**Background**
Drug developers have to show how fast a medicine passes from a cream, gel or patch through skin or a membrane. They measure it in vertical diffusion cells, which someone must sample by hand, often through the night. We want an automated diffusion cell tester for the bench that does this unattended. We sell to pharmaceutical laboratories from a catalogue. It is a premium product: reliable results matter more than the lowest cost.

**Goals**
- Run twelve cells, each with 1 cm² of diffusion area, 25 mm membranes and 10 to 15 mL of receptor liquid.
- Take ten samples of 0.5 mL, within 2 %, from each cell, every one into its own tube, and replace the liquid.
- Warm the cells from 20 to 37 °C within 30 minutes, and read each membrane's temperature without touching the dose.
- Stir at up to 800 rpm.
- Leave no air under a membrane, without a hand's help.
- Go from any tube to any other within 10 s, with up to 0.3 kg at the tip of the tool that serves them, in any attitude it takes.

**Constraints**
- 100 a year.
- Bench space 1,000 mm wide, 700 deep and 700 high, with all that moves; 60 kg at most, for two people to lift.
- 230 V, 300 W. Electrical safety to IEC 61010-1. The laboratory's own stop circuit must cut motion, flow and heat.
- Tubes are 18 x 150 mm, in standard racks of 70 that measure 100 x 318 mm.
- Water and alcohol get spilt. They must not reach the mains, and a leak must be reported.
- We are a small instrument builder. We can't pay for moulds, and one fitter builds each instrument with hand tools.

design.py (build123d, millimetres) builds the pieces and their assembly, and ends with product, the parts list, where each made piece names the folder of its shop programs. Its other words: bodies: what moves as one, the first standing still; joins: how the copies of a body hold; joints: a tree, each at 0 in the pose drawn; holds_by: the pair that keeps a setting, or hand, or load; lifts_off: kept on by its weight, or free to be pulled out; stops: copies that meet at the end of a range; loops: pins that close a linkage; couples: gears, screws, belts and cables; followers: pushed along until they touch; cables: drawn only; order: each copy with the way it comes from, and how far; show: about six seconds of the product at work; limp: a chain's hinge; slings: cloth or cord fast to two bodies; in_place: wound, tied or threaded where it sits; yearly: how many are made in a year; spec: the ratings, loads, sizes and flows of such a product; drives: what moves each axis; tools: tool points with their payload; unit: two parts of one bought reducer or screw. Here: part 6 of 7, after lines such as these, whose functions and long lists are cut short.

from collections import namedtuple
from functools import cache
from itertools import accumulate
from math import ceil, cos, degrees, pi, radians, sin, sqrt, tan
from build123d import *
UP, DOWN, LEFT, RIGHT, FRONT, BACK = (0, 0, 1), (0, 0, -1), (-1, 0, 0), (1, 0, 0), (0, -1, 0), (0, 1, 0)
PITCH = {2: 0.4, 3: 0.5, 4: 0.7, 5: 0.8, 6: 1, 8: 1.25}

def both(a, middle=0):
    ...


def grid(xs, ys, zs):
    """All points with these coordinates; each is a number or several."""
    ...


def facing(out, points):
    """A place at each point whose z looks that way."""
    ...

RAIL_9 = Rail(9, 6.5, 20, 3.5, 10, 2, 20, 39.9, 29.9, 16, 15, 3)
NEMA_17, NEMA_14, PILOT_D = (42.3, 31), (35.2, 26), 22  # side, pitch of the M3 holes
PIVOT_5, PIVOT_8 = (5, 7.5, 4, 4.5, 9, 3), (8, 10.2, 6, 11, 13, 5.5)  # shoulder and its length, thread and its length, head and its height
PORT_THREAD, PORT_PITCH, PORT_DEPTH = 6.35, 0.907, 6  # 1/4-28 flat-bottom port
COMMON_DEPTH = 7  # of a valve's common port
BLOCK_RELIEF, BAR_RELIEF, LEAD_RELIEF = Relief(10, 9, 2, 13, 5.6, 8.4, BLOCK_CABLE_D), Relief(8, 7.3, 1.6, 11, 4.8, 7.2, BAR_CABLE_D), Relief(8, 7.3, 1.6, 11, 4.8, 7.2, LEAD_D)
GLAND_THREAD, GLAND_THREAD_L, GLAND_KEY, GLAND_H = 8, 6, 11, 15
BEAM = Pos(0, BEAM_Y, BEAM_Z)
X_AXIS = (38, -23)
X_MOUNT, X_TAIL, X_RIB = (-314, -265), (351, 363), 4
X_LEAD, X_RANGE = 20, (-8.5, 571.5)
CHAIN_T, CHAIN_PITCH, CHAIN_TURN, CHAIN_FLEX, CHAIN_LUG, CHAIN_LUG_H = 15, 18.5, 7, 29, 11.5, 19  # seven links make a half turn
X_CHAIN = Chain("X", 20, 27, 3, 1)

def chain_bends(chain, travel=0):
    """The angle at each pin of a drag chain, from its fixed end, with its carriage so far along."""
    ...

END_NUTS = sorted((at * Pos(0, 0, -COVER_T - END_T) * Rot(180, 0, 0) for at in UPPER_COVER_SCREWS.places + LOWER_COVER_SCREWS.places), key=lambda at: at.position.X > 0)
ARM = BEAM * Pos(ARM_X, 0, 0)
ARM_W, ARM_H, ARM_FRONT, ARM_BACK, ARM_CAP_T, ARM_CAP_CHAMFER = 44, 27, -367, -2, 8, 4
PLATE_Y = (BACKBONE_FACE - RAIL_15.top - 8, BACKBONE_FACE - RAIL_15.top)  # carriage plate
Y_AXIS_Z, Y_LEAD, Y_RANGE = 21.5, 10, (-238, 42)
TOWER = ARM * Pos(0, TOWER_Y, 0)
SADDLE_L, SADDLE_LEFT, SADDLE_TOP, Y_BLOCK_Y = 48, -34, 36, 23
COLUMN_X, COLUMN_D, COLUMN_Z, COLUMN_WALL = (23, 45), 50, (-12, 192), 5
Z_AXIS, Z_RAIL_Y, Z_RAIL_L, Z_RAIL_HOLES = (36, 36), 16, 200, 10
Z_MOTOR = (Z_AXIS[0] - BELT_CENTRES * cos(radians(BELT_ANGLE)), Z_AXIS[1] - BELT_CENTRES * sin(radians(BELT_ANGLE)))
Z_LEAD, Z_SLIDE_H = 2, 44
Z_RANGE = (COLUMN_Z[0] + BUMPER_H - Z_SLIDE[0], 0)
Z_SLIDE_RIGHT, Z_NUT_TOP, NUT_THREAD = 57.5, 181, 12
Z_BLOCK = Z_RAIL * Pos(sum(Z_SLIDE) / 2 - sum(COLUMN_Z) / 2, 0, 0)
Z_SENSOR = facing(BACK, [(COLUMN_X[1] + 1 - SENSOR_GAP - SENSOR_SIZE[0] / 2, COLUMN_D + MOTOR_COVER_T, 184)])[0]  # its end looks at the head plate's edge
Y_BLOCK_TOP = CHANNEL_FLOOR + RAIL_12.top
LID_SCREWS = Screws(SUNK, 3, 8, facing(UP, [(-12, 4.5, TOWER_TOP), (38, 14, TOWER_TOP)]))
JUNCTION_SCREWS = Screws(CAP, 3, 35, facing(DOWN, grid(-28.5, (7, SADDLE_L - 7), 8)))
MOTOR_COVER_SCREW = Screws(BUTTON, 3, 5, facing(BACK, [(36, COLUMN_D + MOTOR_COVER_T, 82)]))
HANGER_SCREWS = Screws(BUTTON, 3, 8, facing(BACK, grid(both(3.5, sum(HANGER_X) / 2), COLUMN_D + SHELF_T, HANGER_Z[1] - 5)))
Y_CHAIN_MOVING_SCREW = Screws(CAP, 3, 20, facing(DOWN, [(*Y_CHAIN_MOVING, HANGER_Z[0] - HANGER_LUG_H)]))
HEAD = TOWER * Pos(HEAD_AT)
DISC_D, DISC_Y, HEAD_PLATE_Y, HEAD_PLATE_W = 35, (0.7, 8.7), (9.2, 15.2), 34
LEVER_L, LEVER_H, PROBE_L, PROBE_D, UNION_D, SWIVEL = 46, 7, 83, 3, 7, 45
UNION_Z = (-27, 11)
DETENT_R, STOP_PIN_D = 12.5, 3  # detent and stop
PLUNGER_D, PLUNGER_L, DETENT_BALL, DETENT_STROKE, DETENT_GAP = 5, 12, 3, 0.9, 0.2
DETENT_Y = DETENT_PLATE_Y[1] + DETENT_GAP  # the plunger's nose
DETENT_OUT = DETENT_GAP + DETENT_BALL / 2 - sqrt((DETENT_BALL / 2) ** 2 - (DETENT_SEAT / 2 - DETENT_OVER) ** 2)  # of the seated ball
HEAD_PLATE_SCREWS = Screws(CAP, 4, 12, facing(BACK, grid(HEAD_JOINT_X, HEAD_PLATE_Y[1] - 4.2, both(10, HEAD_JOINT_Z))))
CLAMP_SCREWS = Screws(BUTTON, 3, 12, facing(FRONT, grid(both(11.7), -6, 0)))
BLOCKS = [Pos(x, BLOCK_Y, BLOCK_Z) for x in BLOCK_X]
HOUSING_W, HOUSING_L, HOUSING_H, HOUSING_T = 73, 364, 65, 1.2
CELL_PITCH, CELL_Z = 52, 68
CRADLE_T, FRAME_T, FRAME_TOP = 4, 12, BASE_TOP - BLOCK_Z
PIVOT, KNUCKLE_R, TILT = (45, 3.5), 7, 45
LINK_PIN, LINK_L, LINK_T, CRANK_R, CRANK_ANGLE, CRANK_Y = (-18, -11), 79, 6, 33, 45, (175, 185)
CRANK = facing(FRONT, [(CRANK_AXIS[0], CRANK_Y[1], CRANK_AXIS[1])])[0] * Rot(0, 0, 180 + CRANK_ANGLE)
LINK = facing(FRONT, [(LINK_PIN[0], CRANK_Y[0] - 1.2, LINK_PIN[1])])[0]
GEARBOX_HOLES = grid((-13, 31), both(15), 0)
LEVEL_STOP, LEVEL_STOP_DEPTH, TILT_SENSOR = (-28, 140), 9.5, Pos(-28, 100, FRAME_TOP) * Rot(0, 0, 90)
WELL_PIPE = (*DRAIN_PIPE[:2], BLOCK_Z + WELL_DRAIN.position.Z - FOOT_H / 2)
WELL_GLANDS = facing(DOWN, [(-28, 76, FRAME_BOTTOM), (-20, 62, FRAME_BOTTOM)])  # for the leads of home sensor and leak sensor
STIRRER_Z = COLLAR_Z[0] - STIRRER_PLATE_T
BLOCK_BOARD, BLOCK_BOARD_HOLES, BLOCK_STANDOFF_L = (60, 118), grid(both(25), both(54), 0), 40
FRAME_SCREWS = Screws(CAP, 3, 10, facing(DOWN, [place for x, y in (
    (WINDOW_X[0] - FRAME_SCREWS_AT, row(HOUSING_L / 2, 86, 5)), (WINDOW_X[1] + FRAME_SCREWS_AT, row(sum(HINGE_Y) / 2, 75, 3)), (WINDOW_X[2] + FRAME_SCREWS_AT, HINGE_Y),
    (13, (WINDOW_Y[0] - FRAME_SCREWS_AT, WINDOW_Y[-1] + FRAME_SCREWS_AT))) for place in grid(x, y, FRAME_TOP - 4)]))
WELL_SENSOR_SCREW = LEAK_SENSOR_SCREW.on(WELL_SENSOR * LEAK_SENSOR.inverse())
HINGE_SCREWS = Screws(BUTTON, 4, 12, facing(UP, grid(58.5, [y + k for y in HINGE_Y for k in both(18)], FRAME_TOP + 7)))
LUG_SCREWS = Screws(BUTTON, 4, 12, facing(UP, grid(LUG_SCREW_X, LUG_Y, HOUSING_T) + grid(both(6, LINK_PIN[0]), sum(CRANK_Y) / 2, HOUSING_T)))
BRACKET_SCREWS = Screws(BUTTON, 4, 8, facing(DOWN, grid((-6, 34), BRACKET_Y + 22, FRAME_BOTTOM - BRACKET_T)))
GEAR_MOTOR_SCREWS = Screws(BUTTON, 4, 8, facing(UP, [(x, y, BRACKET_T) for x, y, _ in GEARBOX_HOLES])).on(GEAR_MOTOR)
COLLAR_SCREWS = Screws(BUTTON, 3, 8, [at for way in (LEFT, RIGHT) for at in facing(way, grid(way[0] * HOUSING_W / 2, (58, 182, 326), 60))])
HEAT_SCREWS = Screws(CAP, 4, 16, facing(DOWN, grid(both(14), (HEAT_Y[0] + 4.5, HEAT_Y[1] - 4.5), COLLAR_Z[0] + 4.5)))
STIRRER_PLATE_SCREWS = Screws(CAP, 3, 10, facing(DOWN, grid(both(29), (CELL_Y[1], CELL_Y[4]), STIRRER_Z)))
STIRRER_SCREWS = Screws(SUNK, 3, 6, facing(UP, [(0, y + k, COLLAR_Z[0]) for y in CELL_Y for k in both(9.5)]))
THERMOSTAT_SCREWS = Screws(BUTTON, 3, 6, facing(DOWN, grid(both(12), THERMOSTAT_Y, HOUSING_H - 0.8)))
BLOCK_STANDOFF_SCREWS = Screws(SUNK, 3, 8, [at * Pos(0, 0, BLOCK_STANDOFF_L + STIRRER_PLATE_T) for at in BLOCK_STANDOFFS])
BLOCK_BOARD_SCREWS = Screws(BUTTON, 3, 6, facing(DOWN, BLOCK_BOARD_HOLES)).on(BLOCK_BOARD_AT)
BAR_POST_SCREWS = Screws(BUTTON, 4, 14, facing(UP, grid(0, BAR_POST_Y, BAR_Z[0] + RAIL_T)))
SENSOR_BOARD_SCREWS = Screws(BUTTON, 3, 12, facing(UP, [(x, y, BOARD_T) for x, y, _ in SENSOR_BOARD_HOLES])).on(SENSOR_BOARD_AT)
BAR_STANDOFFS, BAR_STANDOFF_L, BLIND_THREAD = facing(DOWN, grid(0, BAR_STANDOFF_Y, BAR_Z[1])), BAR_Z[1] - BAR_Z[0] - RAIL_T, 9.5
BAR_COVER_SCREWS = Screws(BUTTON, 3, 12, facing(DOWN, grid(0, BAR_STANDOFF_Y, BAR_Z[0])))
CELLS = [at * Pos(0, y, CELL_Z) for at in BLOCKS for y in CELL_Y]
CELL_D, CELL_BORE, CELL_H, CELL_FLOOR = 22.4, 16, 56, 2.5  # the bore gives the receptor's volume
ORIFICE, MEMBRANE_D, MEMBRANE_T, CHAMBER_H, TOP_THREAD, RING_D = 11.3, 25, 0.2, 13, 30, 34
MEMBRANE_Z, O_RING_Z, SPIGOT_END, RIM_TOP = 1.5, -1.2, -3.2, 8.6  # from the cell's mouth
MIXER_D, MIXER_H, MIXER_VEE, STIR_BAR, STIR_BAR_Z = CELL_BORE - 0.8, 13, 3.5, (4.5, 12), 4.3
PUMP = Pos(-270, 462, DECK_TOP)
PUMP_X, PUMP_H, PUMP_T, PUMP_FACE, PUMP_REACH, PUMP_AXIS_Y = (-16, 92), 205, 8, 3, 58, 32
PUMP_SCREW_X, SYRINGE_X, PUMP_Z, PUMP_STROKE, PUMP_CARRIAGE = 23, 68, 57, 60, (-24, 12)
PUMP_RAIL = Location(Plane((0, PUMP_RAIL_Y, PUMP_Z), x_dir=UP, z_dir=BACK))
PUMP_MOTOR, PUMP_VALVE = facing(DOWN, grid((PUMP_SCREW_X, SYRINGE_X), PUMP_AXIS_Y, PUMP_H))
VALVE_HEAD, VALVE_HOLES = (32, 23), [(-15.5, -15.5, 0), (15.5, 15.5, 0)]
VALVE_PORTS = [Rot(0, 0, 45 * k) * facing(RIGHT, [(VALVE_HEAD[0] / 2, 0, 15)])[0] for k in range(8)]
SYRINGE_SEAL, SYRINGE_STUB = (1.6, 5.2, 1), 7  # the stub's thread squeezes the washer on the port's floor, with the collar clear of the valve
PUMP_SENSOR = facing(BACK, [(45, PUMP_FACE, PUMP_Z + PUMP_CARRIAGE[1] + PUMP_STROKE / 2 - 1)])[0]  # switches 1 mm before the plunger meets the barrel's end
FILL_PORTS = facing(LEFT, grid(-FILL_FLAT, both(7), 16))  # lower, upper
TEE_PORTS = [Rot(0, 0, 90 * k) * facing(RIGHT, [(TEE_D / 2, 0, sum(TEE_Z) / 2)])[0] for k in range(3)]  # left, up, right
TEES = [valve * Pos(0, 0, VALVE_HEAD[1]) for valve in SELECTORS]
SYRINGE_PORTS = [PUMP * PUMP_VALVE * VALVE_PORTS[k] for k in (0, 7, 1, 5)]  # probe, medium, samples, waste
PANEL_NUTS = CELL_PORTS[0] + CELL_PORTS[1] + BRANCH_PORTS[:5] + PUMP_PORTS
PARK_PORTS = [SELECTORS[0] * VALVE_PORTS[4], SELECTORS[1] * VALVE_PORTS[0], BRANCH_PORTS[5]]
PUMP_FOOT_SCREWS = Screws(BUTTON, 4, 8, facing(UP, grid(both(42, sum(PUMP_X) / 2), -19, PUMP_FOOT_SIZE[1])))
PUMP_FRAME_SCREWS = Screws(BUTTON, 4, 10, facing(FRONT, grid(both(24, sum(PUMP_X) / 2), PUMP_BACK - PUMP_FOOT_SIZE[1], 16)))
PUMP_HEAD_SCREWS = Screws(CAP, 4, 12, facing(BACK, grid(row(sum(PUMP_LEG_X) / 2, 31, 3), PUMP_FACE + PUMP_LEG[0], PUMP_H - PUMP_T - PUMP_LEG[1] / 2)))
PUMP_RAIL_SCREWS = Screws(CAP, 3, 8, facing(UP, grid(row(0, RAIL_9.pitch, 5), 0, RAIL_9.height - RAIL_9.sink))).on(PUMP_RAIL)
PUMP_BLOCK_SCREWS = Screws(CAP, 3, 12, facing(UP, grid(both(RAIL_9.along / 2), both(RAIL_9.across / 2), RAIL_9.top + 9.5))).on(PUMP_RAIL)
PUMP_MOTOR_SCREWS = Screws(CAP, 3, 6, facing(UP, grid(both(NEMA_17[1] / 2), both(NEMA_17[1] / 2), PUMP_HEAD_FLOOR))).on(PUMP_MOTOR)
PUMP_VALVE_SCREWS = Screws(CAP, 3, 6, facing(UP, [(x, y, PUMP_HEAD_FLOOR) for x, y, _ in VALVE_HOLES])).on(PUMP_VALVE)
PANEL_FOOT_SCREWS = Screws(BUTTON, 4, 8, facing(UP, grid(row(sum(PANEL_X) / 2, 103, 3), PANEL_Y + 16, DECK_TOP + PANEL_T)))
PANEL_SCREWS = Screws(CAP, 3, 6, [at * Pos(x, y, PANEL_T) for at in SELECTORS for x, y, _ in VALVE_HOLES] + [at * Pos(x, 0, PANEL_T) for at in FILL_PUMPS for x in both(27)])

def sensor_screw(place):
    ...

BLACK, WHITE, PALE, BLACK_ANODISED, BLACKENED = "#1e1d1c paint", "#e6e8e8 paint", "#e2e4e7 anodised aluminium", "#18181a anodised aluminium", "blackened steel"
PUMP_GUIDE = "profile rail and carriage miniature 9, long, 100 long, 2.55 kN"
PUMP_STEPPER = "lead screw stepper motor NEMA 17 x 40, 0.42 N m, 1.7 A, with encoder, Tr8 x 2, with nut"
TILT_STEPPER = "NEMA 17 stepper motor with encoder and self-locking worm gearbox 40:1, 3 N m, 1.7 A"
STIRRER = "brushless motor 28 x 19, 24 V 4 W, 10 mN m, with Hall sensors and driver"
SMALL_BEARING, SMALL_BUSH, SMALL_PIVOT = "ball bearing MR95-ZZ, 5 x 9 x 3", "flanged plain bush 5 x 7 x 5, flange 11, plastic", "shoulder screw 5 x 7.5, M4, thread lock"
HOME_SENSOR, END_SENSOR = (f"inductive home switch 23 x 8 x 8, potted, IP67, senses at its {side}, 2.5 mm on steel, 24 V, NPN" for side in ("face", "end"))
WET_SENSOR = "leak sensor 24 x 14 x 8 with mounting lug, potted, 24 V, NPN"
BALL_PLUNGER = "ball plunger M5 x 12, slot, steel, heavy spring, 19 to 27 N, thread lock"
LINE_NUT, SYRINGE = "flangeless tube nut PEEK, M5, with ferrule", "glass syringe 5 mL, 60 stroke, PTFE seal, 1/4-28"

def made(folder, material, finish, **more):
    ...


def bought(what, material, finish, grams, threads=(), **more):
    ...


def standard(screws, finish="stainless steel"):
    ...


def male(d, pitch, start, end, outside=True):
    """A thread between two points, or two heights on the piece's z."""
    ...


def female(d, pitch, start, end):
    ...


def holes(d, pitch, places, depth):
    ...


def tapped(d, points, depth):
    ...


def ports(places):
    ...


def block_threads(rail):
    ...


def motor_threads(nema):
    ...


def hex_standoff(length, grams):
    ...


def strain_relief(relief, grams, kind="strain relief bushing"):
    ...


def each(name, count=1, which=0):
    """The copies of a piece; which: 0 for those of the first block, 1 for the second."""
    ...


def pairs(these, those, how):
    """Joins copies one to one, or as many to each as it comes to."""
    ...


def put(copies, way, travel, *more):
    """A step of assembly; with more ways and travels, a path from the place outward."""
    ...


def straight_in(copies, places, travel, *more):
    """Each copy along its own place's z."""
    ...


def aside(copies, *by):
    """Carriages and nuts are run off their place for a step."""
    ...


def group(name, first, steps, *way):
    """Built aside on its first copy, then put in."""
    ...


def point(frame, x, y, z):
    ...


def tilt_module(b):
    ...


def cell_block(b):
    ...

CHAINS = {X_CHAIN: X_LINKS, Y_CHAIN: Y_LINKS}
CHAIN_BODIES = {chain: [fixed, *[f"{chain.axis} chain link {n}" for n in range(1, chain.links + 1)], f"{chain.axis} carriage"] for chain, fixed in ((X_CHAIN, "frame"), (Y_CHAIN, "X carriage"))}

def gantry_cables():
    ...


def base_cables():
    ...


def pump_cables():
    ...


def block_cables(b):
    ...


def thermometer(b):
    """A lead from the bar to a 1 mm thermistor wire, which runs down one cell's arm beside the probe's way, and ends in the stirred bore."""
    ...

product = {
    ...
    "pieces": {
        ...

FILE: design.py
        "Tower lid": made("tower_lid", "aluminium 6061-T6", PALE),
        "Lid screw": standard(LID_SCREWS),
        "Junction box": made("junction_box", "acetal (POM)", "#2a2a2c plastic"),
        "Junction box screw": standard(JUNCTION_SCREWS),
        "Z cable sleeve": bought("rubber anti-kink sleeve for a 7 mm hole, cable 5.5, 3 mm panel", "rubber", "black rubber", 0.3, flexible=True),
        "Motor cover": made("motor_cover", "aluminium 5052-H32", BLACK),
        "Motor cover screw": standard(MOTOR_COVER_SCREW),
        "Z home sensor": bought(END_SENSOR, "PBT-GF30", "dark grey plastic", 5),
        "Z sensor screw": standard(sensor_screw(Z_SENSOR)),
        "Z lead bush": bought("nylon cable bush for a 6 mm hole", "PA6", "black plastic", 0.1),
        "Cable clip": bought("self-adhesive cable clip for 2.5 mm", "PA6", "black plastic", 1),
        "Chain hanger": made("chain_hanger", "aluminium 5052-H32", BLACK_ANODISED),
        "Hanger screw": standard(HANGER_SCREWS),
        "Hanger clinch nut": {"bought": "CLINCH M3"},
        "Y chain moving end screw": standard(Y_CHAIN_MOVING_SCREW, BLACKENED),
        # Swivel head
        "Head plate": made("head_plate", "aluminium 6061-T6", BLACK_ANODISED),
        "Head plate screw": standard(HEAD_PLATE_SCREWS, BLACKENED),
        "Head dowel": {"bought": "ISO2338 3x10"},
        "Swivel bush": bought(SMALL_BUSH, "acetal (POM)", "grey plastic", 0.2),
        "Swivel stop pin": {"bought": "ISO2338 3x8"},
        "Ball plunger body": bought(BALL_PLUNGER, "mild steel", "blackened steel", 1.2, male(PLUNGER_D, PITCH[PLUNGER_D], 0, -PLUNGER_L)),
        "Ball plunger ball": bought(BALL_PLUNGER, "hardened steel", "hardened steel", 0.11),
        "Swivel disc": made("swivel_disc", "aluminium 6061-T6", BLACK_ANODISED),
        "Detent plate": made("detent_plate", "stainless steel 420", "stainless steel"),
        "Swivel shoulder screw": bought(SMALL_PIVOT, "stainless steel 304", "stainless steel", 3, male(4, 0.7, 0, -PIVOT_5[3])),
        "Probe clamp": made("probe_clamp", "aluminium 6061-T6", "#4a4b4e anodised aluminium"),
        "Clamp screw": standard(CLAMP_SCREWS),
        "Probe union": bought("tube union PEEK, 7 x 38, with a ferrule for a 3 mm probe", "PEEK", "black plastic", 2, female(5, 0.8, UNION_Z[1], UNION_Z[1] - 7)),
        "Probe": bought("stainless steel tube 3 x 1.2, 68 long", "stainless steel 316", "stainless steel", 3.2),
        "Probe line nut": bought(LINE_NUT, "PEEK", "#6b5548 plastic", 0.5, male(5, 0.8, 0, -7)),
        # Tilt modules
        "Tilt frame": made("tilt_frame", "aluminium 6061-T6", BLACK_ANODISED, threads=tapped(5, [(*LEVEL_STOP, FRAME_TOP)], -LEVEL_STOP_DEPTH) + holes(GLAND_THREAD, PITCH[GLAND_THREAD], WELL_GLANDS, GLAND_THREAD_L)),
        "Tilt frame screw": standard(FRAME_SCREWS),
        "Tilt frame seal": bought("O-ring, 315 inside, cord 2.5, 50 Shore A", "silicone", "black rubber", 5.6),
        "Link boot": bought("pleated boot of PU-coated fabric, 29 x 28 inside, 9 shut, 80 open, with cuff", "fabric", "black rubber", 4, flexible=True),
        "Well drain pipe": bought(f"PVC pipe 12 x 1, {WELL_PIPE[2]:g} long", "PVC", "grey plastic", 5.2),
        "Well leak sensor": bought(WET_SENSOR, "PP", "dark grey plastic", 4),
        "Well sensor screw": standard(WELL_SENSOR_SCREW),
        "Well gland": bought("brass cable gland M8 x 1.25 with O-ring, cable 2 to 3.5 mm, IP68", "brass", "nickel", 7, male(GLAND_THREAD, PITCH[GLAND_THREAD], 0, -GLAND_THREAD_L)),
        "Hinge base": made("hinge_base", "aluminium 6061-T6", BLACK_ANODISED),
        "Hinge screw": standard(HINGE_SCREWS, BLACKENED),
        "Hinge shoulder screw": bought("shoulder screw 8 x 10, M6, thread lock", "alloy steel", "blackened steel", 11, male(6, 1, 0, -PIVOT_8[3])),
        "Hinge lug": made("hinge_lug", "aluminium 6061-T6", BLACK_ANODISED),
        "Hinge bush": bought("flanged polymer bush 8 x 10 x 10", "acetal (POM)", "black plastic", 0.5),
        "Link lug": made("link_lug", "aluminium 6061-T6", BLACK_ANODISED),
        "Cradle": made("cradle", "aluminium 5052-H32", BLACK_ANODISED),
        "Level stop screw": {"bought": "ISO4026 M5x16"},
        "Level stop nut": {"bought": "ISO4032 M5"},
        "Tilt home sensor": bought(HOME_SENSOR, "PBT-GF30", "dark grey plastic", 5),
        "Tilt sensor screw": standard(sensor_screw(TILT_SENSOR)),
        "Tilt bracket": made("tilt_bracket", "aluminium 5052-H32", "aluminium"),
        "Tilt bracket screw": standard(BRACKET_SCREWS),
        "Tilt gear motor": bought(TILT_STEPPER, "zinc alloy", "grey paint", 560, tapped(4, GEARBOX_HOLES, -7)),
        "Tilt output shaft": bought(TILT_STEPPER, "steel", "steel", 14),
        "Gear motor screw": standard(GEAR_MOTOR_SCREWS),
        "Crank": made("crank", "aluminium 6061-T6", "aluminium"),
        "Crank set screw": {"bought": "ISO4026 M4x8"},
        "Link": made("link", "aluminium 6061-T6", "aluminium"),
        "Link bush": bought(SMALL_BUSH, "acetal (POM)", "grey plastic", 0.2),
        "Lug shoulder screw": bought(SMALL_PIVOT, "stainless steel 304", "stainless steel", 3, male(4, 0.7, 0, -PIVOT_5[3])),
        "Crank shoulder screw": bought(SMALL_PIVOT, "stainless steel 304", "stainless steel", 3, male(4, 0.7, 0, -PIVOT_5[3])),
        # Cell blocks
        "Block housing": made("block_housing", "steel DC01", BLACK),
        "Lug screw": standard(LUG_SCREWS),
        "Block cable bushing": strain_relief(BLOCK_RELIEF, 0.95),
        "Block board standoff": hex_standoff(BLOCK_STANDOFF_L, 8.16),
        "Block standoff screw": standard(BLOCK_STANDOFF_SCREWS),
        "Block board": made("block_board", "FR4", "green"),
        "Block board screw": standard(BLOCK_BOARD_SCREWS),
        "Collar": made("collar", "acetal (POM)", "#141416 plastic"),
        "Collar screw": standard(COLLAR_SCREWS, BLACKENED),
        "Collar seal": bought("O-ring, 220 inside, cord 2.5, 50 Shore A", "silicone", "black rubber", 4),
        "Heat block": made("heat_block", "aluminium 6061-T6", BLACK_ANODISED),
        "Heat block screw": standard(HEAT_SCREWS),
        "Foil heater": bought("self-adhesive polyimide foil heater 24 V 60 W, 44 x 291", "polyimide", "#b8741a plastic", 12),
        "Thermal cut-out": bought("bimetal thermostat 60 C, normally closed, 10 A", "bakelite", "black plastic", 5),
        "Cut-out screw": standard(THERMOSTAT_SCREWS),
        "Block thermistor": bought("screw-in NTC thermistor 10 k, M4", "brass", "nickel", 2, male(4, 0.7, 0, -8)),
        "Stirrer plate": made("stirrer_plate", "aluminium 6061-T6", "aluminium"),
        "Thermistor lead bush": bought("nylon cable bush for a 12 mm hole", "PA6", "black plastic", 0.2),
        "Stirrer plate screw": standard(STIRRER_PLATE_SCREWS),
        "Stirrer motor": bought(STIRRER, "steel", "nickel", 44, tapped(3, grid(0, both(9.5), 0), -4)),
        "Stirrer shaft": bought(STIRRER, "steel", "steel", 2),
        "Stirrer motor screw": standard(STIRRER_SCREWS),
        "Magnet cup": made("magnet_cup", "aluminium 6061-T6", "aluminium"),
        "Cup set screw": {"bought": "ISO4026 M3x8"},
        "Drive magnet": bought("ring magnet 18 x 8 x 3, magnetised across", "NdFeB", "nickel", 4.6),
        "Bar post": made("bar_post", "aluminium 6061-T6", BLACK_ANODISED),
        "Bar post screw": standard(BAR_POST_SCREWS),
        "Thumb screw": bought("knurled thumb screw M4 x 22", "steel", "blackened steel", 7, male(4, 0.7, 0, 22)),
        "Sensor rail": made("sensor_rail", "aluminium 6061-T6", BLACK_ANODISED),
        "Sensor board spacer": bought("aluminium spacer, plain, M3 x 6", "aluminium", "aluminium", 0.2),
        "Sensor board": made("sensor_board", "FR4", "green"),
        "Sensor board screw": standard(SENSOR_BOARD_SCREWS),
        "Thermopile": bought("infrared thermopile sensor MLX90614ESF-DCI, TO-39, narrow field, I2C, 3.3 V", "steel", "nickel", 2),
        "Bar cover": made("bar_cover", "aluminium 5052-H32", "#343434 paint"),
        "Bar standoff": bought("blind clinch standoff M3 x 20, coated with its cover", "steel", "#343434 paint", 1.7, female(3, 0.5, BAR_STANDOFF_L, BAR_STANDOFF_L - BLIND_THREAD)),
        "Bar cover screw": standard(BAR_COVER_SCREWS, BLACKENED),
        "Bar cable bushing": strain_relief(BAR_RELIEF, 0.54),
        "Thermometer bushing": strain_relief(LEAD_RELIEF, 0.6, "right-angle strain relief bushing"),
        # Cells
        "Cell": bought("borosilicate glass diffusion cell 13.6 mL, with sampling arm and Luer lock side port", "glass", "clear", 30),
        "Mixer": made("mixer", "PTFE", "white plastic"),
        "Mixer magnet": bought("PTFE-coated stirring bar magnet 4.5 x 12", "NdFeB", "white plastic", 1),
        "Cell top": made("cell_top", "PTFE", "white plastic", threads=male(TOP_THREAD, 1, RIM_TOP - 0.6, 2.5)),
        "Cell O-ring": bought("ORING 24x1.5", "rubber FKM", "black rubber", 0.27),
        "Membrane": bought("filter membrane 25 mm", "paper", "white plastic", 0.05),
        "Dosage chamber": made("dosage_chamber", "PTFE", "white plastic"),
        "Chamber key": bought("dowel pin 3 x 6, stainless steel A4, ISO 2338", "stainless steel 316", "stainless steel", 0.33),
        "Clamp ring": made("clamp_ring", "PTFE", "white plastic", threads=female(TOP_THREAD, 1, 2.5, 9)),
        "Arm snap cap": bought("snap cap 16 mm, pierced", "TPE", "#c3c8cc plastic", 0.6, flexible=True),
        "Guide plug": made("guide_plug", "acetal (POM)", "#3c4046 plastic"),
        "Port adapter": bought("adapter ETFE, male Luer lock to M5 port", "ETFE", "white plastic", 1.1, female(5, 0.8, 8, 1)),
        "Port line nut": bought(LINE_NUT, "PEEK", "#6b5548 plastic", 0.5, male(5, 0.8, 0, -7)),
        "Line marker": bought("marker sleeve for 2.5 mm tube, 11 long", "PVC", "white plastic", 0.05),
        # Syringe pump and valves
        "Pump frame": made("pump_frame", "aluminium 6061-T6", "aluminium"),
        "Pump head": made("pump_head", "aluminium 6061-T6", "aluminium"),
        "Pump head screw": standard(PUMP_HEAD_SCREWS),
        "Pump foot": made("pump_foot", "aluminium 6063-T6", "aluminium"),
        "Pump frame screw": standard(PUMP_FRAME_SCREWS),
        "Pump foot screw": standard(PUMP_FOOT_SCREWS),
        "Pump rail": bought(PUMP_GUIDE, "bearing steel", "ground steel", 38),
        "Pump rail block": bought(PUMP_GUIDE, "bearing steel", "ground steel", 26, block_threads(RAIL_9)),
        "Pump rail screw": standard(PUMP_RAIL_SCREWS),
        "Plunger carriage": made("plunger_carriage", "aluminium 6061-T6", "aluminium", threads=holes(NUT_THREAD, 1, facing(UP, [(PUMP_SCREW_X, PUMP_AXIS_Y, PUMP_Z + PUMP_CARRIAGE[1])]), 18)),
        "Pump block screw": standard(PUMP_BLOCK_SCREWS),
        "Syringe motor": bought(PUMP_STEPPER, "steel", "black paint", 290, motor_threads(NEMA_17)),
        "Syringe lead screw": bought(PUMP_STEPPER, "stainless steel 304", "rolled steel", 80),
        "Syringe nut": bought(PUMP_STEPPER, "brass", "brass", 9, male(NUT_THREAD, 1, 0, -15)),
        "Syringe motor screw": standard(PUMP_MOTOR_SCREWS),
        "Rotary valve": bought("rotary selector valve, 8 ports, PCTFE, with stepper and RS-485 driver, 24 V 0.5 A", "steel", "dark grey paint", 330, tapped(3, VALVE_HOLES, -5) + female(PORT_THREAD, PORT_PITCH, VALVE_HEAD[1], VALVE_HEAD[1] - COMMON_DEPTH) + ports(VALVE_PORTS)),

        "Valve line nut": bought("flangeless tube nut PEEK, 1/4-28, with ferrule for 2.5 tube", "PEEK", "#b9a58a plastic", 0.8, male(PORT_THREAD, PORT_PITCH, 0, -PORT_DEPTH)),
        "Valve plug": bought("blanking plug PEEK, 1/4-28", "PEEK", "#b9a58a plastic", 0.9, male(PORT_THREAD, PORT_PITCH, 0, -PORT_DEPTH)),
        "Valve tee": bought("branch tee PEEK, 1/4-28 swivel stem, three 1/4-28 ports", "PEEK", "#b9a58a plastic", 5, male(PORT_THREAD, PORT_PITCH, 0, -COMMON_DEPTH) + ports(TEE_PORTS)),
        "Syringe valve screw": standard(PUMP_VALVE_SCREWS),
        "Syringe seal": bought("PTFE seal washer 1.6 x 5.2 x 1, for a 1/4-28 flat-bottom port", "PTFE", "white plastic", 0.04),
        "Syringe barrel": bought(SYRINGE, "glass", "clear", 18, male(PORT_THREAD, PORT_PITCH, 0, SYRINGE_STUB)),
        "Syringe plunger": bought(SYRINGE, "stainless steel 316", "stainless steel", 14),
        "Plunger screw": bought(SMALL_PIVOT, "stainless steel 304", "stainless steel", 3, male(4, 0.7, 0, -PIVOT_5[3])),
        "Pump bumper": {"bought": "FOOT 6x3"},
        "Syringe home sensor": bought(HOME_SENSOR, "PBT-GF30", "dark grey plastic", 5),
        "Syringe sensor screw": standard(sensor_screw(PUMP_SENSOR)),
        "Valve panel": made("valve_panel", "aluminium 5052-H32", "aluminium"),
        "Panel foot screw": standard(PANEL_FOOT_SCREWS),
        "Fill and drain pump": bought("peristaltic pump, 100 mL/min, 1/4-28 ports, with NEMA 17 stepper 1.2 A", "steel", "grey plastic", 360, tapped(3, grid(both(27), 0, 0), -5) + ports(FILL_PORTS)),
        "Panel screw": standard(PANEL_SCREWS),
        # Racks
        "Tube rack": bought("fraction collector rack for 70 tubes 18 x 150, floor drilled with 28 holes of 6", "PP", "#a4a7a6 plastic", 420),
        "Test tube": bought("test tube 18 x 150, 25 mL", "glass", "clear", 17),
    },
    "bodies": {
        "frame": ["Base pan-1"],
        "X carriage": [*each("X rail block", 4), "X nut-1", "Chain moving end-1", "Carriage plate-1", *each("X block screw", 16), "X nut bracket-1",
            *each("X bracket screw", 2), *each("X nut screw", 2), "Y arm-1", *each("Arm screw", 4), *each("Arm dowel", 2), "Arm cap-1", *each("Arm cap pin", 2), "Y rail-1",
            *each("Y rail screw", 13), "Y motor-1", *each("Y motor screw", 4), "Y bearing outer ring-1", *each("Y bumper", 2), "Y home sensor-1", "Y sensor screw-1",
            "Mast-1", *each("Mast screw", 2), "Chain shelf-1", *each("Shelf clinch nut", 2), *each("Mast cable tie", 2), *each("Shelf screw", 2), "Chain moving end screw-1",
            "Cable duct-1", "Duct foot screw-1", "Duct top screw-1", *each("Tray standoff", 4), "Chain tray-1", *each("Tray screw", 8), "Tray clinch nut-1", "Y chain fixed end-1", "Y chain fixed end screw-1"],
        "X screw": ["X motor shaft-1", "X coupling-1", "X lead screw-1", "X spacer-1", "X lock nut-1", *each("X bearing inner ring", 3)],
        **{body: [copy] for chain, name in zip(CHAINS, ("Chain link", "Y chain link")) for body, copy in zip(CHAIN_BODIES[chain][1:], each(name, chain.links))},
        "Y carriage": ["Y rail block-1", "Y nut-1", "Saddle-1", *each("Y block screw", 4), *each("Y nut screw", 2), "Grease port screw-1", "Column-1",
            *each("Column screw", 4), "Y flag-1", *each("Y flag screw", 2), "Column foot-1", *each("Column foot screw", 2), "Z rail-1", *each("Z rail screw", 10),
            *each("Z bearing outer ring", 2), *each("Z bumper", 2), "Tower cap-1", *each("Tower cap screw", 2), "Z motor-1", *each("Z motor screw", 4), "Z belt-1",
            "Tower lid-1", *each("Lid screw", 2), "Junction box-1", *each("Junction box screw", 2), "Z cable sleeve-1", "Motor cover-1", "Motor cover screw-1", "Z home sensor-1",
            "Z sensor screw-1", "Z lead bush-1", "Cable clip-1", "Chain hanger-1", *each("Hanger screw", 2), "Hanger clinch nut-1", "Y chain moving end-1", "Y chain moving end screw-1"],
        "Y screw": ["Y lead screw-1", "Y bearing inner ring-1"],
        "Z slide": ["Z rail block-1", "Z slide-1", *each("Z block screw", 4), "Z nut-1", "Head plate-1", *each("Head plate screw", 2), *each("Head dowel", 2), "Swivel bush-1",
            "Swivel stop pin-1", "Ball plunger body-1"],
        "Z screw": ["Z lead screw-1", *each("Z bearing inner ring", 2), "Z pulley-2", "Z pulley set screw-2"],
        "Z rotor": ["Z motor shaft-1", "Z pulley-1", "Z pulley set screw-1"],
        "detent ball": ["Ball plunger ball-1"],
        "swivel": ["Swivel disc-1", "Detent plate-1", "Swivel shoulder screw-1", "Probe clamp-1", *each("Clamp screw", 2), "Probe union-1", "Probe-1", "Probe line nut-1"],
        **{f"block {b + 1}": [*each("Hinge lug", 2, b), *each("Hinge bush", 2, b), *each("Link lug", 1, b), *each("Cradle", 1, b), *each("Lug shoulder screw", 1, b),
            *each("Block housing", 1, b), *each("Lug screw", 6, b), *each("Block cable bushing", 1, b), *each("Block board standoff", 4, b), *each("Block standoff screw", 4, b), *each("Block board", 1, b),
            *each("Block board screw", 4, b), *each("Collar", 1, b), *each("Collar screw", 6, b), *each("Collar seal", 1, b), *each("Heat block", 1, b), *each("Heat block screw", 4, b),
            *each("Foil heater", 1, b), *each("Thermal cut-out", 1, b), *each("Cut-out screw", 2, b), *each("Block thermistor", 1, b), *each("Stirrer plate", 1, b),
            *each("Thermistor lead bush", 1, b), *each("Stirrer plate screw", 4, b), *each("Stirrer motor", 6, b), *each("Stirrer motor screw", 12, b),
            *each("Bar post", 2, b), *each("Bar post screw", 2, b), *each("Thumb screw", 1, b), *each("Sensor rail", 1, b), *each("Sensor board spacer", 6, b),
            *each("Sensor board", 1, b), *each("Sensor board screw", 6, b), *each("Thermopile", 6, b), *each("Bar cover", 1, b), *each("Bar standoff", 2, b),
            *each("Bar cover screw", 2, b), *each("Bar cable bushing", 1, b), *each("Thermometer bushing", 1, b), *each("Cell", 6, b), *each("Cell top", 6, b), *each("Cell O-ring", 6, b), *each("Membrane", 6, b),
            *each("Dosage chamber", 6, b), *each("Chamber key", 6, b), *each("Clamp ring", 6, b), *each("Arm snap cap", 6, b), *each("Guide plug", 6, b), *each("Port adapter", 6, b),
            *each("Port line nut", 6, b), *each("Line marker", 6, b)] for b in (0, 1)},
        **{f"crank {b + 1}": [*each("Tilt output shaft", 1, b), *each("Crank", 1, b), *each("Crank set screw", 1, b), *each("Crank shoulder screw", 1, b)] for b in (0, 1)},
        **{f"link {b + 1}": [*each("Link", 1, b), *each("Link bush", 2, b)] for b in (0, 1)},
        **{f"stirrer {n}": [f"Stirrer shaft-{n}", f"Magnet cup-{n}", f"Cup set screw-{n}", f"Drive magnet-{n}"] for n in range(1, 13)},
        **{f"mixer {n}": [f"Mixer-{n}", f"Mixer magnet-{n}"] for n in range(1, 13)},
        "plunger": ["Pump rail block-1", "Plunger carriage-1", *each("Pump block screw", 4), "Syringe nut-1", "Syringe plunger-1", "Plunger screw-1"],
        "syringe screw": ["Syringe lead screw-1"],
    },
    "joins": [
        *pairs(each("Foot clinch nut", 4) + each("Deck clinch nut", 6) + each("Hatch clinch nut", 6) + ["Earth stud-1"], ["Base pan-1"], "press"), *pairs(each("Deck sleeve", 2) + ["Drain pipe-1"], ["Deck-1"], "glue"),
        *pairs(each("End cover clinch nut", 6), ["Left end cover-1", "Right end cover-1"], "press"), *pairs(each("Shelf clinch nut", 2), ["Chain shelf-1"], "press"),
        ["Tray clinch nut-1", "Chain tray-1", "press"], ["Hanger clinch nut-1", "Chain hanger-1", "press"],
        *pairs(each("Mast cable tie", 2), ["Mast-1"], "tie"), ["Z lead bush-1", "Motor cover-1", "press"], ["Z cable sleeve-1", "Junction box-1", "snap"], *pairs(each("Drive board standoff", 10), ["Wall-1"], "press"),
        *pairs(each("Cover clinch nut", 2), ["Upper cover-1", "Lower cover-1"], "press"), *pairs(each("Cable entry grommet", 2) + each("Wall grommet", 5), ["Wall-1"] * 6 + ["Upper cover-1"], "snap"),
        *pairs(each("X bearing outer ring", 3), ["X motor mount-1", "X motor mount-1", "X tail block-1"], "press"),
        *pairs(each("X bearing inner ring", 3), ["X lead screw-1"], "press"),  # the tail's ring is a push fit that floats along its journal
        *pairs(["X motor shaft-1", "X lead screw-1"], ["X coupling-1"], "clamp"), *pairs(each("X bumper", 2), ["X motor mount-1", "X tail block-1"], "glue"),
        *pairs(each("Arm cap pin", 2), ["Y arm-1"], "press"), *pairs(each("Arm cap pin", 2), ["Arm cap-1"], "press"), *pairs(each("Y bumper", 2), ["Y arm-1"], "glue"),
        ["Y bearing outer ring-1", "Y arm-1", "press"],
        *pairs(each("Z bearing outer ring", 2), ["Column foot-1", "Tower cap-1"], "press"), *pairs(each("Z bearing inner ring", 2), ["Z lead screw-1"], "press"),
        *pairs(each("Z bumper", 2), ["Tower cap-1", "Column foot-1"], "glue"), ["Cable clip-1", "Motor cover-1", "glue"], ["Pump bumper-1", "Deck-1", "glue"],
        *pairs(each("Arm dowel", 2), ["Carriage plate-1"], "press"), *pairs(["Swivel bush-1", "Swivel stop pin-1", *each("Head dowel", 2)], ["Head plate-1"], "press"),
        ["Detent plate-1", "Swivel disc-1", "glue"], ["Probe union-1", "Probe clamp-1", "clamp"],
        ["Probe-1", "Probe union-1", "press"],  # the union's ferrule grips and seals the probe
        *pairs(each("Hinge bush", 4), each("Hinge lug", 4), "press"), *pairs(each("Link bush", 4), each("Link", 2), "press"),
        *pairs(each("Block cable bushing", 2), each("Block housing", 2), "snap"), *pairs(each("Bar standoff", 4), each("Bar cover", 2), "press"),
        *pairs(each("Bar cable bushing", 2), each("Bar cover", 2), "snap"), *pairs(each("Thermometer bushing", 2), each("Bar cover", 2), "snap"),
        *pairs(each("Well drain pipe", 2), each("Tilt frame", 2), "glue"), *pairs(each("Link boot", 2), each("Tilt frame", 2), "glue"), *pairs(each("Link boot", 2), each("Cradle", 2), "glue"),
        *pairs(each("Foil heater", 2), each("Heat block", 2), "glue"), *pairs(each("Thermopile", 12), each("Sensor board", 2), "solder"),
        *pairs(each("Drive magnet", 12), each("Magnet cup", 12), "glue"), *pairs(each("Collar seal", 2), each("Collar", 2), "press"), *pairs(each("Chamber key", 12), each("Dosage chamber", 12), "press"),
        *pairs(each("Mixer magnet", 12), each("Mixer", 12), "press"), *pairs(each("Thermistor lead bush", 2), each("Stirrer plate", 2), "press"),
        *pairs(each("Cell", 12), each("Heat block", 2), "rests"), *pairs(each("Cell O-ring", 12), each("Cell", 12), "press"), *pairs(each("Port adapter", 12), each("Cell", 12), "press"),
        *pairs(each("Arm snap cap", 12), each("Cell", 12), "snap"), *pairs(each("Guide plug", 12), each("Arm snap cap", 12), "press"),
        *pairs(each("Tube rack", 2), ["Deck-1"], "rests"), *pairs(each("Test tube", 122)[:52], ["Tube rack-1"], "rests"), *pairs(each("Test tube", 122)[52:], ["Tube rack-2"], "rests"),
    ],
    "joints": [
        {"name": "X", "type": "slide", "on": "frame", "moves": "X carriage", "at": point(ARM, 25, PLATE_Y[1], ARM_H / 2), "axis": RIGHT, "range": X_RANGE},
        {"name": "X screw", "type": "hinge", "on": "frame", "moves": "X screw", "at": point(BEAM, X_MOUNT[1], *X_AXIS), "axis": RIGHT},
        {"name": "Y", "type": "slide", "on": "X carriage", "moves": "Y carriage", "at": point(TOWER, 0, Y_BLOCK_Y, Y_BLOCK_TOP), "axis": BACK, "range": Y_RANGE},
        {"name": "Y screw", "type": "hinge", "on": "X carriage", "moves": "Y screw", "at": point(ARM, 0, PLATE_Y[1], Y_AXIS_Z), "axis": BACK},
        {"name": "Z", "type": "slide", "on": "Y carriage", "moves": "Z slide", "at": point(TOWER * Z_BLOCK, 0, 0, RAIL_9.top), "axis": UP, "range": Z_RANGE},
        {"name": "Z screw", "type": "hinge", "on": "Y carriage", "moves": "Z screw", "at": point(TOWER, *Z_AXIS, COLUMN_Z[1]), "axis": UP},
        {"name": "Z rotor", "type": "hinge", "on": "Y carriage", "moves": "Z rotor", "at": point(TOWER, *Z_MOTOR, COLUMN_Z[1]), "axis": UP},
        {"name": "swivel", "type": "hinge", "on": "Z slide", "moves": "swivel", "at": point(HEAD, 0, HEAD_PLATE_Y[0], 0), "axis": FRONT, "range": [0, SWIVEL], "holds_by": ["Ball plunger ball-1", "Detent plate-1"]},
        {"name": "detent", "type": "slide", "on": "Z slide", "moves": "detent ball", "at": point(HEAD, 0, DETENT_Y, DETENT_R), "axis": BACK, "range": [round(DETENT_OUT - DETENT_STROKE, 2), round(DETENT_OUT, 2)]},
        *[joint for b, on in enumerate(BLOCKS, 1) for joint in (
            {"name": f"tilt {b}", "type": "hinge", "on": "frame", "moves": f"block {b}", "at": point(on, PIVOT[0], HOUSING_L / 2, PIVOT[1]), "axis": BACK, "range": [0, TILT]},
            {"name": f"crank {b}", "type": "hinge", "on": "frame", "moves": f"crank {b}", "at": point(on * CRANK, 0, 0, 0), "axis": BACK},
            {"name": f"link {b}", "type": "hinge", "on": f"crank {b}", "moves": f"link {b}", "at": point(on * LINK, 0, -LINK_L, 3), "axis": BACK})],
        *[{"name": f"stirrer {n}", "type": "hinge", "on": f"block {(n + 5) // 6}", "moves": f"stirrer {n}", "at": point(on, 0, 0, STIRRER_Z - CELL_Z), "axis": UP} for n, on in enumerate(CELLS, 1)],
        *[{"name": f"mixer {n}", "type": "hinge", "on": f"block {(n + 5) // 6}", "moves": f"mixer {n}", "at": point(on, 0, 0, CELL_FLOOR + MIXER_H / 2), "axis": UP, "lifts_off": True} for n, on in enumerate(CELLS, 1)],
        *[{"name": bodies[n], "type": "hinge", "on": bodies[n - 1], "moves": bodies[n], "at": point(CHAINS[chain][n], 0, 0, chain.height / 2), "axis": DOWN, "range": both(CHAIN_FLEX, -bend), "limp": True}
          for chain, bodies in CHAIN_BODIES.items() for n, bend in enumerate(chain_bends(chain)[:-1], 1)],
        {"name": "syringe", "type": "slide", "on": "frame", "moves": "plunger", "at": point(PUMP * PUMP_RAIL, 0, 0, RAIL_9.top), "axis": UP, "range": both(PUMP_STROKE / 2)},
        {"name": "syringe screw", "type": "hinge", "on": "frame", "moves": "syringe screw", "at": point(PUMP * PUMP_MOTOR, 0, 0, 0), "axis": UP},
    ],
    "loops": [
        *[{"between": [f"link {b}", f"block {b}"], "at": point(on * LINK, 0, 0, 3), "axis": BACK} for b, on in enumerate(BLOCKS, 1)],
        *[{"between": CHAIN_BODIES[chain][-2:], "at": point(links[-1], 0, 0, chain.height / 2), "axis": UP} for chain, links in CHAINS.items()],
    ],
    "slings": [[f"Link boot-{b}", "frame", f"block {b}"] for b in (1, 2)],
    "couples": [
        {"follows": "X screw", "drive": "X", "ratio": -360 / X_LEAD, "between": ["X lead screw-1", "X nut-1"], "unit": True},
        {"follows": "Y screw", "drive": "Y", "ratio": -360 / Y_LEAD, "between": ["Y lead screw-1", "Y nut-1"], "unit": True},
        {"follows": "Z screw", "drive": "Z", "ratio": -360 / Z_LEAD, "between": ["Z lead screw-1", "Z nut-1"], "unit": True},
        {"follows": "Z rotor", "drive": "Z screw", "between": ["Z pulley-1", "Z pulley-2"], "belt": "Z belt-1"},
        {"follows": "syringe screw", "drive": "syringe", "ratio": -360 / Z_LEAD, "between": ["Syringe lead screw-1", "Syringe nut-1"], "unit": True},
    ],
    "followers": [{"joint": "detent", "between": ["Ball plunger ball-1", "Detent plate-1"], "toward": -1}],
    "stops": [
        {"joint": "X", "at": X_RANGE[0], "between": ["X nut bracket-1", "X bumper-1"]}, {"joint": "X", "at": X_RANGE[1], "between": ["Carriage plate-1", "X bumper-2"]},
        {"joint": "Y", "at": Y_RANGE[0], "between": ["Y rail block-1", "Y bumper-1"]}, {"joint": "Y", "at": Y_RANGE[1], "between": ["Y rail block-1", "Y bumper-2"]},
        {"joint": "Z", "at": Z_RANGE[0], "between": ["Z slide-1", "Z bumper-2"]}, {"joint": "Z", "at": Z_RANGE[1], "between": ["Z slide-1", "Z bumper-1"]},
        *[{"joint": "swivel", "at": angle, "between": ["Swivel disc-1", "Swivel stop pin-1"]} for angle in (0, SWIVEL)],
        *[{"joint": f"tilt {b}", "at": 0, "between": [f"Cradle-{b}", f"Level stop screw-{b}"]} for b in (1, 2)],
        {"joint": "syringe", "at": -PUMP_STROKE / 2, "between": ["Plunger carriage-1", "Pump bumper-1"]}, {"joint": "syringe", "at": PUMP_STROKE / 2, "between": ["Syringe plunger-1", "Syringe barrel-1"]},
    ],
    "drives": [
        {"joint": "X", "by": ["X motor-1", "X motor shaft-1"], "rated": 45, "peak": 75, "speed": 250},
        {"joint": "Y", "by": ["Y motor-1", "Y lead screw-1"], "rated": 40, "peak": 75, "speed": 200},
        {"joint": "Z", "by": ["Z motor-1", "Z motor shaft-1"], "rated": 40, "peak": 120, "speed": 60},
        *[{"joint": f"tilt {b}", "by": [f"Tilt gear motor-{b}", f"Tilt output shaft-{b}"], "rated": 5, "peak": 6.5, "speed": 15} for b in (1, 2)],
        *[{"joint": f"stirrer {n}", "by": [f"Stirrer motor-{n}", f"Stirrer shaft-{n}"], "rated": 0.01, "peak": 0.015, "speed": 5400} for n in range(1, 13)],
        {"joint": "syringe", "by": ["Syringe motor-1", "Syringe lead screw-1"], "rated": 100, "peak": 200, "speed": 20},
    ],
    "tools": [{"on": "Probe-1", "at": point(HEAD, 0, 0, -PROBE_L), "payload_kg": 0.3}],
    # Mains 230 V: inlet with switch and fuse T4A, to the supply; earth to the stud in the base pan, and from there to the supply and the deck.
    # +24 V, 14.6 A: from the supply to each drive board, fused at 10 A. It feeds fan and lamp, and the boards make +5 V and +3.3 V from it, 1 A each.
    # +24 V motors, 9 A a board at most: the same rail after a loop through two contacts of each stop relay. The left board feeds the relays' coils, fused at 0.5 A, through the stop input socket, with a pair of poles for each. It feeds the stepper drivers and the bus plugs, so the stop
    #   cuts every stepper, valve, stirrer and heater. The loop's plug (12 A) is of another series than the inlet's, so the two can't be swapped.
    #   The home switches and the leak sensor hang on it behind a fuse of 0.5 A.
    # Left drive board: X, syringe, Y and Z stepper (a driver of 2 A each; open-collector encoder at +5 V and home switch on the same plug); on its RS-485 bus the
    #   syringe valve, block 1, and with data and ground only the USB converter and the right board; the bar of block 1 (I2C); the fan, fused at 0.5 A, and on its plug the leak sensors of both racks, which stop all pumps too.
    # Right drive board: tilt 1, fill pump, tilt 2 and drain pump stepper (encoders and home switches on the tilt plugs; on the fill pump's plug the sump's leak sensor,
    #   on the drain pump's those of both wells; each stops all pumps); on its bus both selector valves and block 2; the bar of block 2 (I2C); the lamp, fused at 0.5 A.
    # Each drive board biases the bus, so that it idles high while nobody sends.
    # A block is lowered at a quarter of its motor's current, under 60 N at the cradle's front edge, and goes up again as soon as the encoder lags.
    # Block boards, 3.5 A each, which end the bus: the heater by a MOSFET, in series with the cut-out; the thermistor; six stirrers (24 V, PWM and tacho).
    # Sensor boards, +3.3 V behind a resettable fuse of 0.2 A, on latched plugs: six thermopiles, and a receptor thermometer that is read against a 10 k 0.1 % in series.
    # Cells: medium, fill pump, the two tees, a selector, the side port; back through the drain pump to waste. Every line ends in a nut and ferrule. A standing
    #   pump is shut, the idle selector parks on its plug, and the cell breathes through its arm. It is filled at full tilt, 0.6 mL over, and all air leaves by the arm;
    #   before the dose goes on, the probe sips the arm down to the membrane's level, so the volume doesn't hang on the fill pump, and no head stands under the membrane.
    # Syringe: its valve picks the tees, the probe, fresh medium or waste. A sample is drawn at the side port, on the mixer's waist, once the cell's line (0.45 mL)
    #   has been worked to and fro out of the arm's 1.1 mL; air from the selector's open port carries it on. The probe drops it into a tube, is flushed with medium
    #   into a spare one, and tops the cell up through its arm. It dips only into fresh medium, so it needs no wash station
    "cables": [*gantry_cables(), *base_cables(), *pump_cables(), *block_cables(0), *block_cables(1), *thermometer(0), *thermometer(1)],
    "order": [  # set screws, the X lock nut, the two thread-mount nuts and all screws on the head go in with medium thread lock; clinch nuts, standoffs and earth stud come pressed in from the sheet shop
        {"put": ["Base pan-1"]},
        put(each("Hatch clinch nut", 6), UP, 8), put(each("Foot clinch nut", 4)[:2], UP, 8, RIGHT, 30, UP, 100), put(each("Foot clinch nut", 4)[2:], UP, 8, LEFT, 30, UP, 100),
        put(each("Deck clinch nut", 6)[:3], DOWN, 8, RIGHT, 40, UP, 30), put(each("Deck clinch nut", 6)[3:], DOWN, 8, LEFT, 40, UP, 30),
        put(each("Foot", 4), DOWN, 10), put(each("Foot screw", 4), DOWN, 15),
        put(["Fan-1"], FRONT, 20), put(each("Fan screw", 4), BACK, 30), put(each("Fan nut", 4), FRONT, 15),
        put(["Mains inlet-1"], BACK, 40), put(each("Inlet screw", 2), BACK, 12), put(each("Inlet nut", 2), FRONT, 10),
        put(["USB socket-1", "Stop input socket-1"], BACK, 25), put(each("Socket nut", 2), FRONT, 25),
        put(["Earth stud-1"], DOWN, 15), *[put([copy], UP, 12) for copy in ("Earth washer-1", "Earth ring terminal-1", "Earth nut-1", "Earth ring terminal-2", "Earth ring terminal-3", "Earth nut-2")],
        put(["Power supply-1"], UP, 120), put(each("Supply screw", 4), DOWN, 8),
        put(each("Stop relay", 2), UP, 120), put(each("Stop relay screw", 4), DOWN, 15), put(each("Stop relay nut", 4), UP, 15),
        *group("deck", ["Deck-1"], [
            put(["Left post-1", "Right post-1", "Centre post-1"], UP, 20), put(each("Post screw", 6), DOWN, 25), put(each("Bulkhead union", 4), RIGHT, 22),
            put(each("Deck sleeve", 2), UP, 15), put(["Drain pipe-1"], DOWN, 10), put(["Leak sensor-1"], UP, 10), put(["Leak sensor screw-1"], UP, 10),
            put(each("Rack leak sensor", 2), UP, 10), put(each("Rack sensor screw", 2), UP, 12), put(each("Rack gland", 2), DOWN, 8),
            *[put([copy], DOWN, 10) for copy in ("Earth washer-2", "Earth ring terminal-4", "Deck earth screw-1")],
            *tilt_module(0), *tilt_module(1), put(each("Tilt frame screw", 24), DOWN, 20)], UP, 120),
        put(each("Deck screw", 6), UP, 20), put(["Hatch-1"], DOWN, 5), put(each("Earth washer", 8)[2:], DOWN, 5), put(each("Hatch screw", 6), DOWN, 10),
        *group("wall", ["Wall-1"], [
            put(each("Drive board standoff", 10), FRONT, 10), put(each("Wall grommet", 4) + each("Cable entry grommet", 2), FRONT, 8), put(each("Drive board", 2), BACK, 15), put(each("Drive board screw", 10), BACK, 10)], UP, 400),
        put(each("Wall screw", 2), FRONT, 12), put(each("Wall foot screw", 4), UP, 10),
        *cell_block(0), *cell_block(1),
        put(["Pump bumper-1"], UP, 10),
        *group("syringe pump", ["Pump frame-1"], [
            put(["Pump foot-1"], FRONT, 10), put(each("Pump frame screw", 2), FRONT, 12), put(["Pump head-1"], UP, 25), put(each("Pump head screw", 3), BACK, 15),
            put(["Pump rail-1", "Pump rail block-1"], BACK, 15), put(each("Pump rail screw", 5)[:3], BACK, 12) | aside(["Pump rail block-1"], 0, 0, 27),
            put(each("Pump rail screw", 5)[3:], BACK, 12) | aside(["Pump rail block-1"], 0, 0, -27), put(["Plunger carriage-1"], BACK, 50), put(each("Pump block screw", 4), BACK, 15),
            put(["Syringe home sensor-1"], BACK, 10), put(["Syringe sensor screw-1"], BACK, 12),
            put(["Syringe motor-1", "Syringe lead screw-1", "Syringe nut-1"], UP, 200), put(each("Syringe motor screw", 4), DOWN, 16),
            put(["Rotary valve-1"], UP, 30), put(each("Syringe valve screw", 2), DOWN, 16), *straight_in(each("Valve line nut", 4), SYRINGE_PORTS, 7),
            put(["Syringe seal-1"], DOWN, 10), put(["Syringe barrel-1", "Syringe plunger-1"], DOWN, 7, BACK, 40), put(["Plunger screw-1"], BACK, 20)], UP, 10, BACK, 110),
        put(each("Pump foot screw", 2), UP, 10),
        *group("valve panel", ["Valve panel-1"], [
            put(["Rotary valve-2", "Rotary valve-3", *each("Fill and drain pump", 2)], FRONT, 40), put(each("Panel screw", 8), BACK, 8),
            *straight_in(each("Valve tee", 2), TEES, 8), *straight_in(each("Valve plug", 3), PARK_PORTS, 8, BACK, 50), *straight_in(each("Valve line nut", 25)[4:], PANEL_NUTS, 8)], UP, 10, BACK, 130),
        put(each("Panel foot screw", 3), UP, 10), put(each("Valve line nut", 29)[25:], LEFT, 7),
        *group("X axis", ["Backbone-1"], [
            put(each("X rail", 2) + each("X rail block", 4), FRONT, 20), put(each("X rail screw", 34)[6:], FRONT, 20), put(each("X rail screw", 34)[:6], FRONT, 20) | aside(each("X rail block", 4), 150, 0, 0),
            put(["X home sensor-1"], FRONT, 40), put(["X sensor screw-1"], FRONT, 12),
            *group("X drive", ["X lead screw-1", "X nut-1"], [
                put(["X nut bracket-1"], LEFT, 70), put(each("X nut screw", 2), RIGHT, 15),
                *group("X mount", ["X motor mount-1"], [
                    put(["X bearing outer ring-1", "X bearing inner ring-1"], RIGHT, 14), put(["X bearing outer ring-2", "X bearing inner ring-2"], RIGHT, 8),
                    put(each("X bearing screw", 2), RIGHT, 10), put(["X bumper-1"], RIGHT, 5)], LEFT, 40),
                put(["X spacer-1"], LEFT, 45), put(["X lock nut-1"], LEFT, 40), put(["X coupling-1"], LEFT, 35), put(["X motor-1", "X motor shaft-1"], LEFT, 25),
                put(each("X motor screw", 4), RIGHT, 50) | aside(["X nut-1", "X nut bracket-1", *each("X nut screw", 2)], 100, 0, 0),
                *group("X tail", ["X tail block-1"], [put(["X bearing outer ring-3", "X bearing inner ring-3"], LEFT, 10), put(["X bumper-2"], LEFT, 5)], RIGHT, 15)], FRONT, 60),
            put(each("X mount screw", 2) + each("X tail screw", 2), BACK, 15)], FRONT, 20),
        put(each("Backbone screw", 6), FRONT, 20),
        *group("X carriage", ["Carriage plate-1"], [
            put(each("Arm dowel", 2), FRONT, 8), put(["Y motor-1", "Y lead screw-1", "Y nut-1"], LEFT, 50), put(each("Y motor screw", 4), FRONT, 12),
            # the bearing is drawn into the bare arm with a screw and washers; the lead screw's journal slides into it as the arm goes onto its dowels
            *group("Y arm", ["Y arm-1"], [
                put(["Y bearing outer ring-1", "Y bearing inner ring-1"], FRONT, 8), put(each("Arm cap pin", 2), FRONT, 10), put(["Arm cap-1"], FRONT, 8),
                put(each("Y bumper", 2), UP, 25), put(["Y rail-1", "Y rail block-1"], UP, 30), put(each("Y rail screw", 13), DOWN, 10)], FRONT, 18, DOWN, 40),
            put(each("Arm screw", 4), BACK, 22)], FRONT, 50),
        put(each("X block screw", 16) + each("X bracket screw", 2), FRONT, 18),
        put(each("End spacer", 6)[:3], LEFT, 10), put(each("End spacer", 6)[3:], RIGHT, 10),
        *group("left end", ["Left end cover-1"], straight_in(each("End cover clinch nut", 6)[:3], END_NUTS, 5), LEFT, 20),
        *group("right end", ["Right end cover-1"], straight_in(each("End cover clinch nut", 6)[3:], END_NUTS[3:], 5), RIGHT, 20),
        put(each("End cover screw", 6)[:3], LEFT, 20), put(each("End cover screw", 6)[3:], RIGHT, 20),
        put(["Mast-1"], UP, 10), put(each("Mast screw", 2), DOWN, 40),
        *group("upper cover", ["Upper cover-1"], [
            put(["Cover clinch nut-1"], DOWN, 5), put(["Wall grommet-5"], UP, 8), put(["Status lamp-1"], FRONT, 20), put(["Lamp nut-1"], BACK, 18), put(["Peg-1"], FRONT, 10),
            put(["Peg washer-1"], BACK, 5), put(["Peg screw-1"], BACK, 12)], FRONT, 2, UP, 120),
        put(each("Upper cover screw", 2), FRONT, 8), put(each("Top screw", 3), UP, 10),
        *group("lower cover", ["Lower cover-1"], [put(["Cover clinch nut-2"], BACK, 5), put(["Line clip-1"], FRONT, 5), put(["Clip screw-1"], FRONT, 12)], DOWN, 3, FRONT, 70),
        put(each("Lower cover screw", 4)[:2], FRONT, 8), put(each("Lower cover screw", 4)[2:], DOWN, 8),
        *group("shelf", ["Chain shelf-1"], [put(each("Shelf clinch nut", 2), DOWN, 5), put(each("Tray standoff", 4), UP, 5), put(each("Tray screw", 4), DOWN, 10)], UP, 10), put(each("Shelf screw", 2), UP, 10),
        put(["Y home sensor-1"], RIGHT, 10), put(["Y sensor screw-1"], RIGHT, 12), {"put": each("Mast cable tie", 2), "in_place": "tied"},
        put(["Cable duct-1"], FRONT, 25), put(["Duct foot screw-1"], FRONT, 25), put(["Duct top screw-1"], UP, 10),
        *group("drag chain", ["Chain fixed end-1"], [{"put": [link], "in_place": "opened"} for link in each("Chain link", X_CHAIN.links) + ["Chain moving end-1"]], UP, 30),  # the cheeks spring over the pins
        put(["Chain fixed end screw-1", "Chain moving end screw-1"], UP, 40),
        *group("tray", ["Chain tray-1"], [put(["Tray clinch nut-1"], DOWN, 5)], UP, 10), put(each("Tray screw", 4, 1), UP, 10),
        put(["Saddle-1"], UP, 25), put(each("Y block screw", 4), UP, 25), put(each("Y nut screw", 2) + ["Grease port screw-1"], FRONT, 10),
        *group("column", ["Column-1"], [
            put(["Z rail-1", "Z rail block-1"], RIGHT, 25), put(each("Z rail screw", 10)[:7], RIGHT, 20), put(each("Z rail screw", 10)[7:], RIGHT, 20) | aside(["Z rail block-1"], 0, 0, -100),
            *group("column foot", ["Column foot-1"], [put(["Z bearing outer ring-1", "Z bearing inner ring-1"], UP, 5), put(["Z bumper-2"], UP, 5)], DOWN, 10), put(each("Column foot screw", 2), DOWN, 12),
            put(["Y flag-1"], BACK, 5), put(each("Y flag screw", 2), BACK, 8)], RIGHT, 20),
        put(each("Column screw", 4), RIGHT, 25), put(["Z slide-1"], RIGHT, 25), put(each("Z block screw", 4), RIGHT, 25), put(["Z lead screw-1", "Z nut-1"], UP, 215),
        *group("tower cap", ["Tower cap-1"], [
            put(["Z bearing outer ring-2", "Z bearing inner ring-2"], DOWN, 5), put(["Z bumper-1"], DOWN, 5), put(["Z motor-1", "Z motor shaft-1"], DOWN, 25), put(each("Z motor screw", 4), UP, 25)], UP, 70),
        put(each("Tower cap screw", 2), UP, 30),
        # the endless belt is laid round both pulleys on the bench, and they go onto their shafts together; the set screws are then tightened through the cap's rear wall
        *group("Z belt drive", each("Z pulley", 2) + each("Z pulley set screw", 2), [{"put": ["Z belt-1"], "in_place": "wound"}], UP, 20),
        put(["Tower lid-1"], UP, 8), put(each("Lid screw", 2), UP, 10),
        put(["Junction box-1"], UP, 30, LEFT, 60), put(each("Junction box screw", 2), DOWN, 40), put(["Motor cover-1"], LEFT, 70), put(["Motor cover screw-1"], BACK, 8), put(["Z cable sleeve-1"], UP, 8),
        put(["Z home sensor-1"], BACK, 8), put(["Z sensor screw-1"], BACK, 12), put(["Z lead bush-1"], BACK, 8), put(["Cable clip-1"], LEFT, 8),
        *group("head", ["Head plate-1"], [
            put(["Swivel bush-1"], BACK, 10), put(["Swivel stop pin-1", *each("Head dowel", 2)], FRONT, 10),
            *group("disc", ["Swivel disc-1"], [put(["Detent plate-1"], BACK, 6)], FRONT, 10), put(["Swivel shoulder screw-1"], BACK, 15),
            put(["Ball plunger body-1", "Ball plunger ball-1"], BACK, 12)], BACK, 5, RIGHT, 40),
        put(each("Head plate screw", 2), BACK, 22, UP, 80),
        *group("probe", ["Probe union-1"], [put(["Probe-1"], DOWN, 15), put(["Probe line nut-1"], UP, 10)], FRONT, 10), put(["Probe clamp-1"], FRONT, 8), put(each("Clamp screw", 2), FRONT, 15),
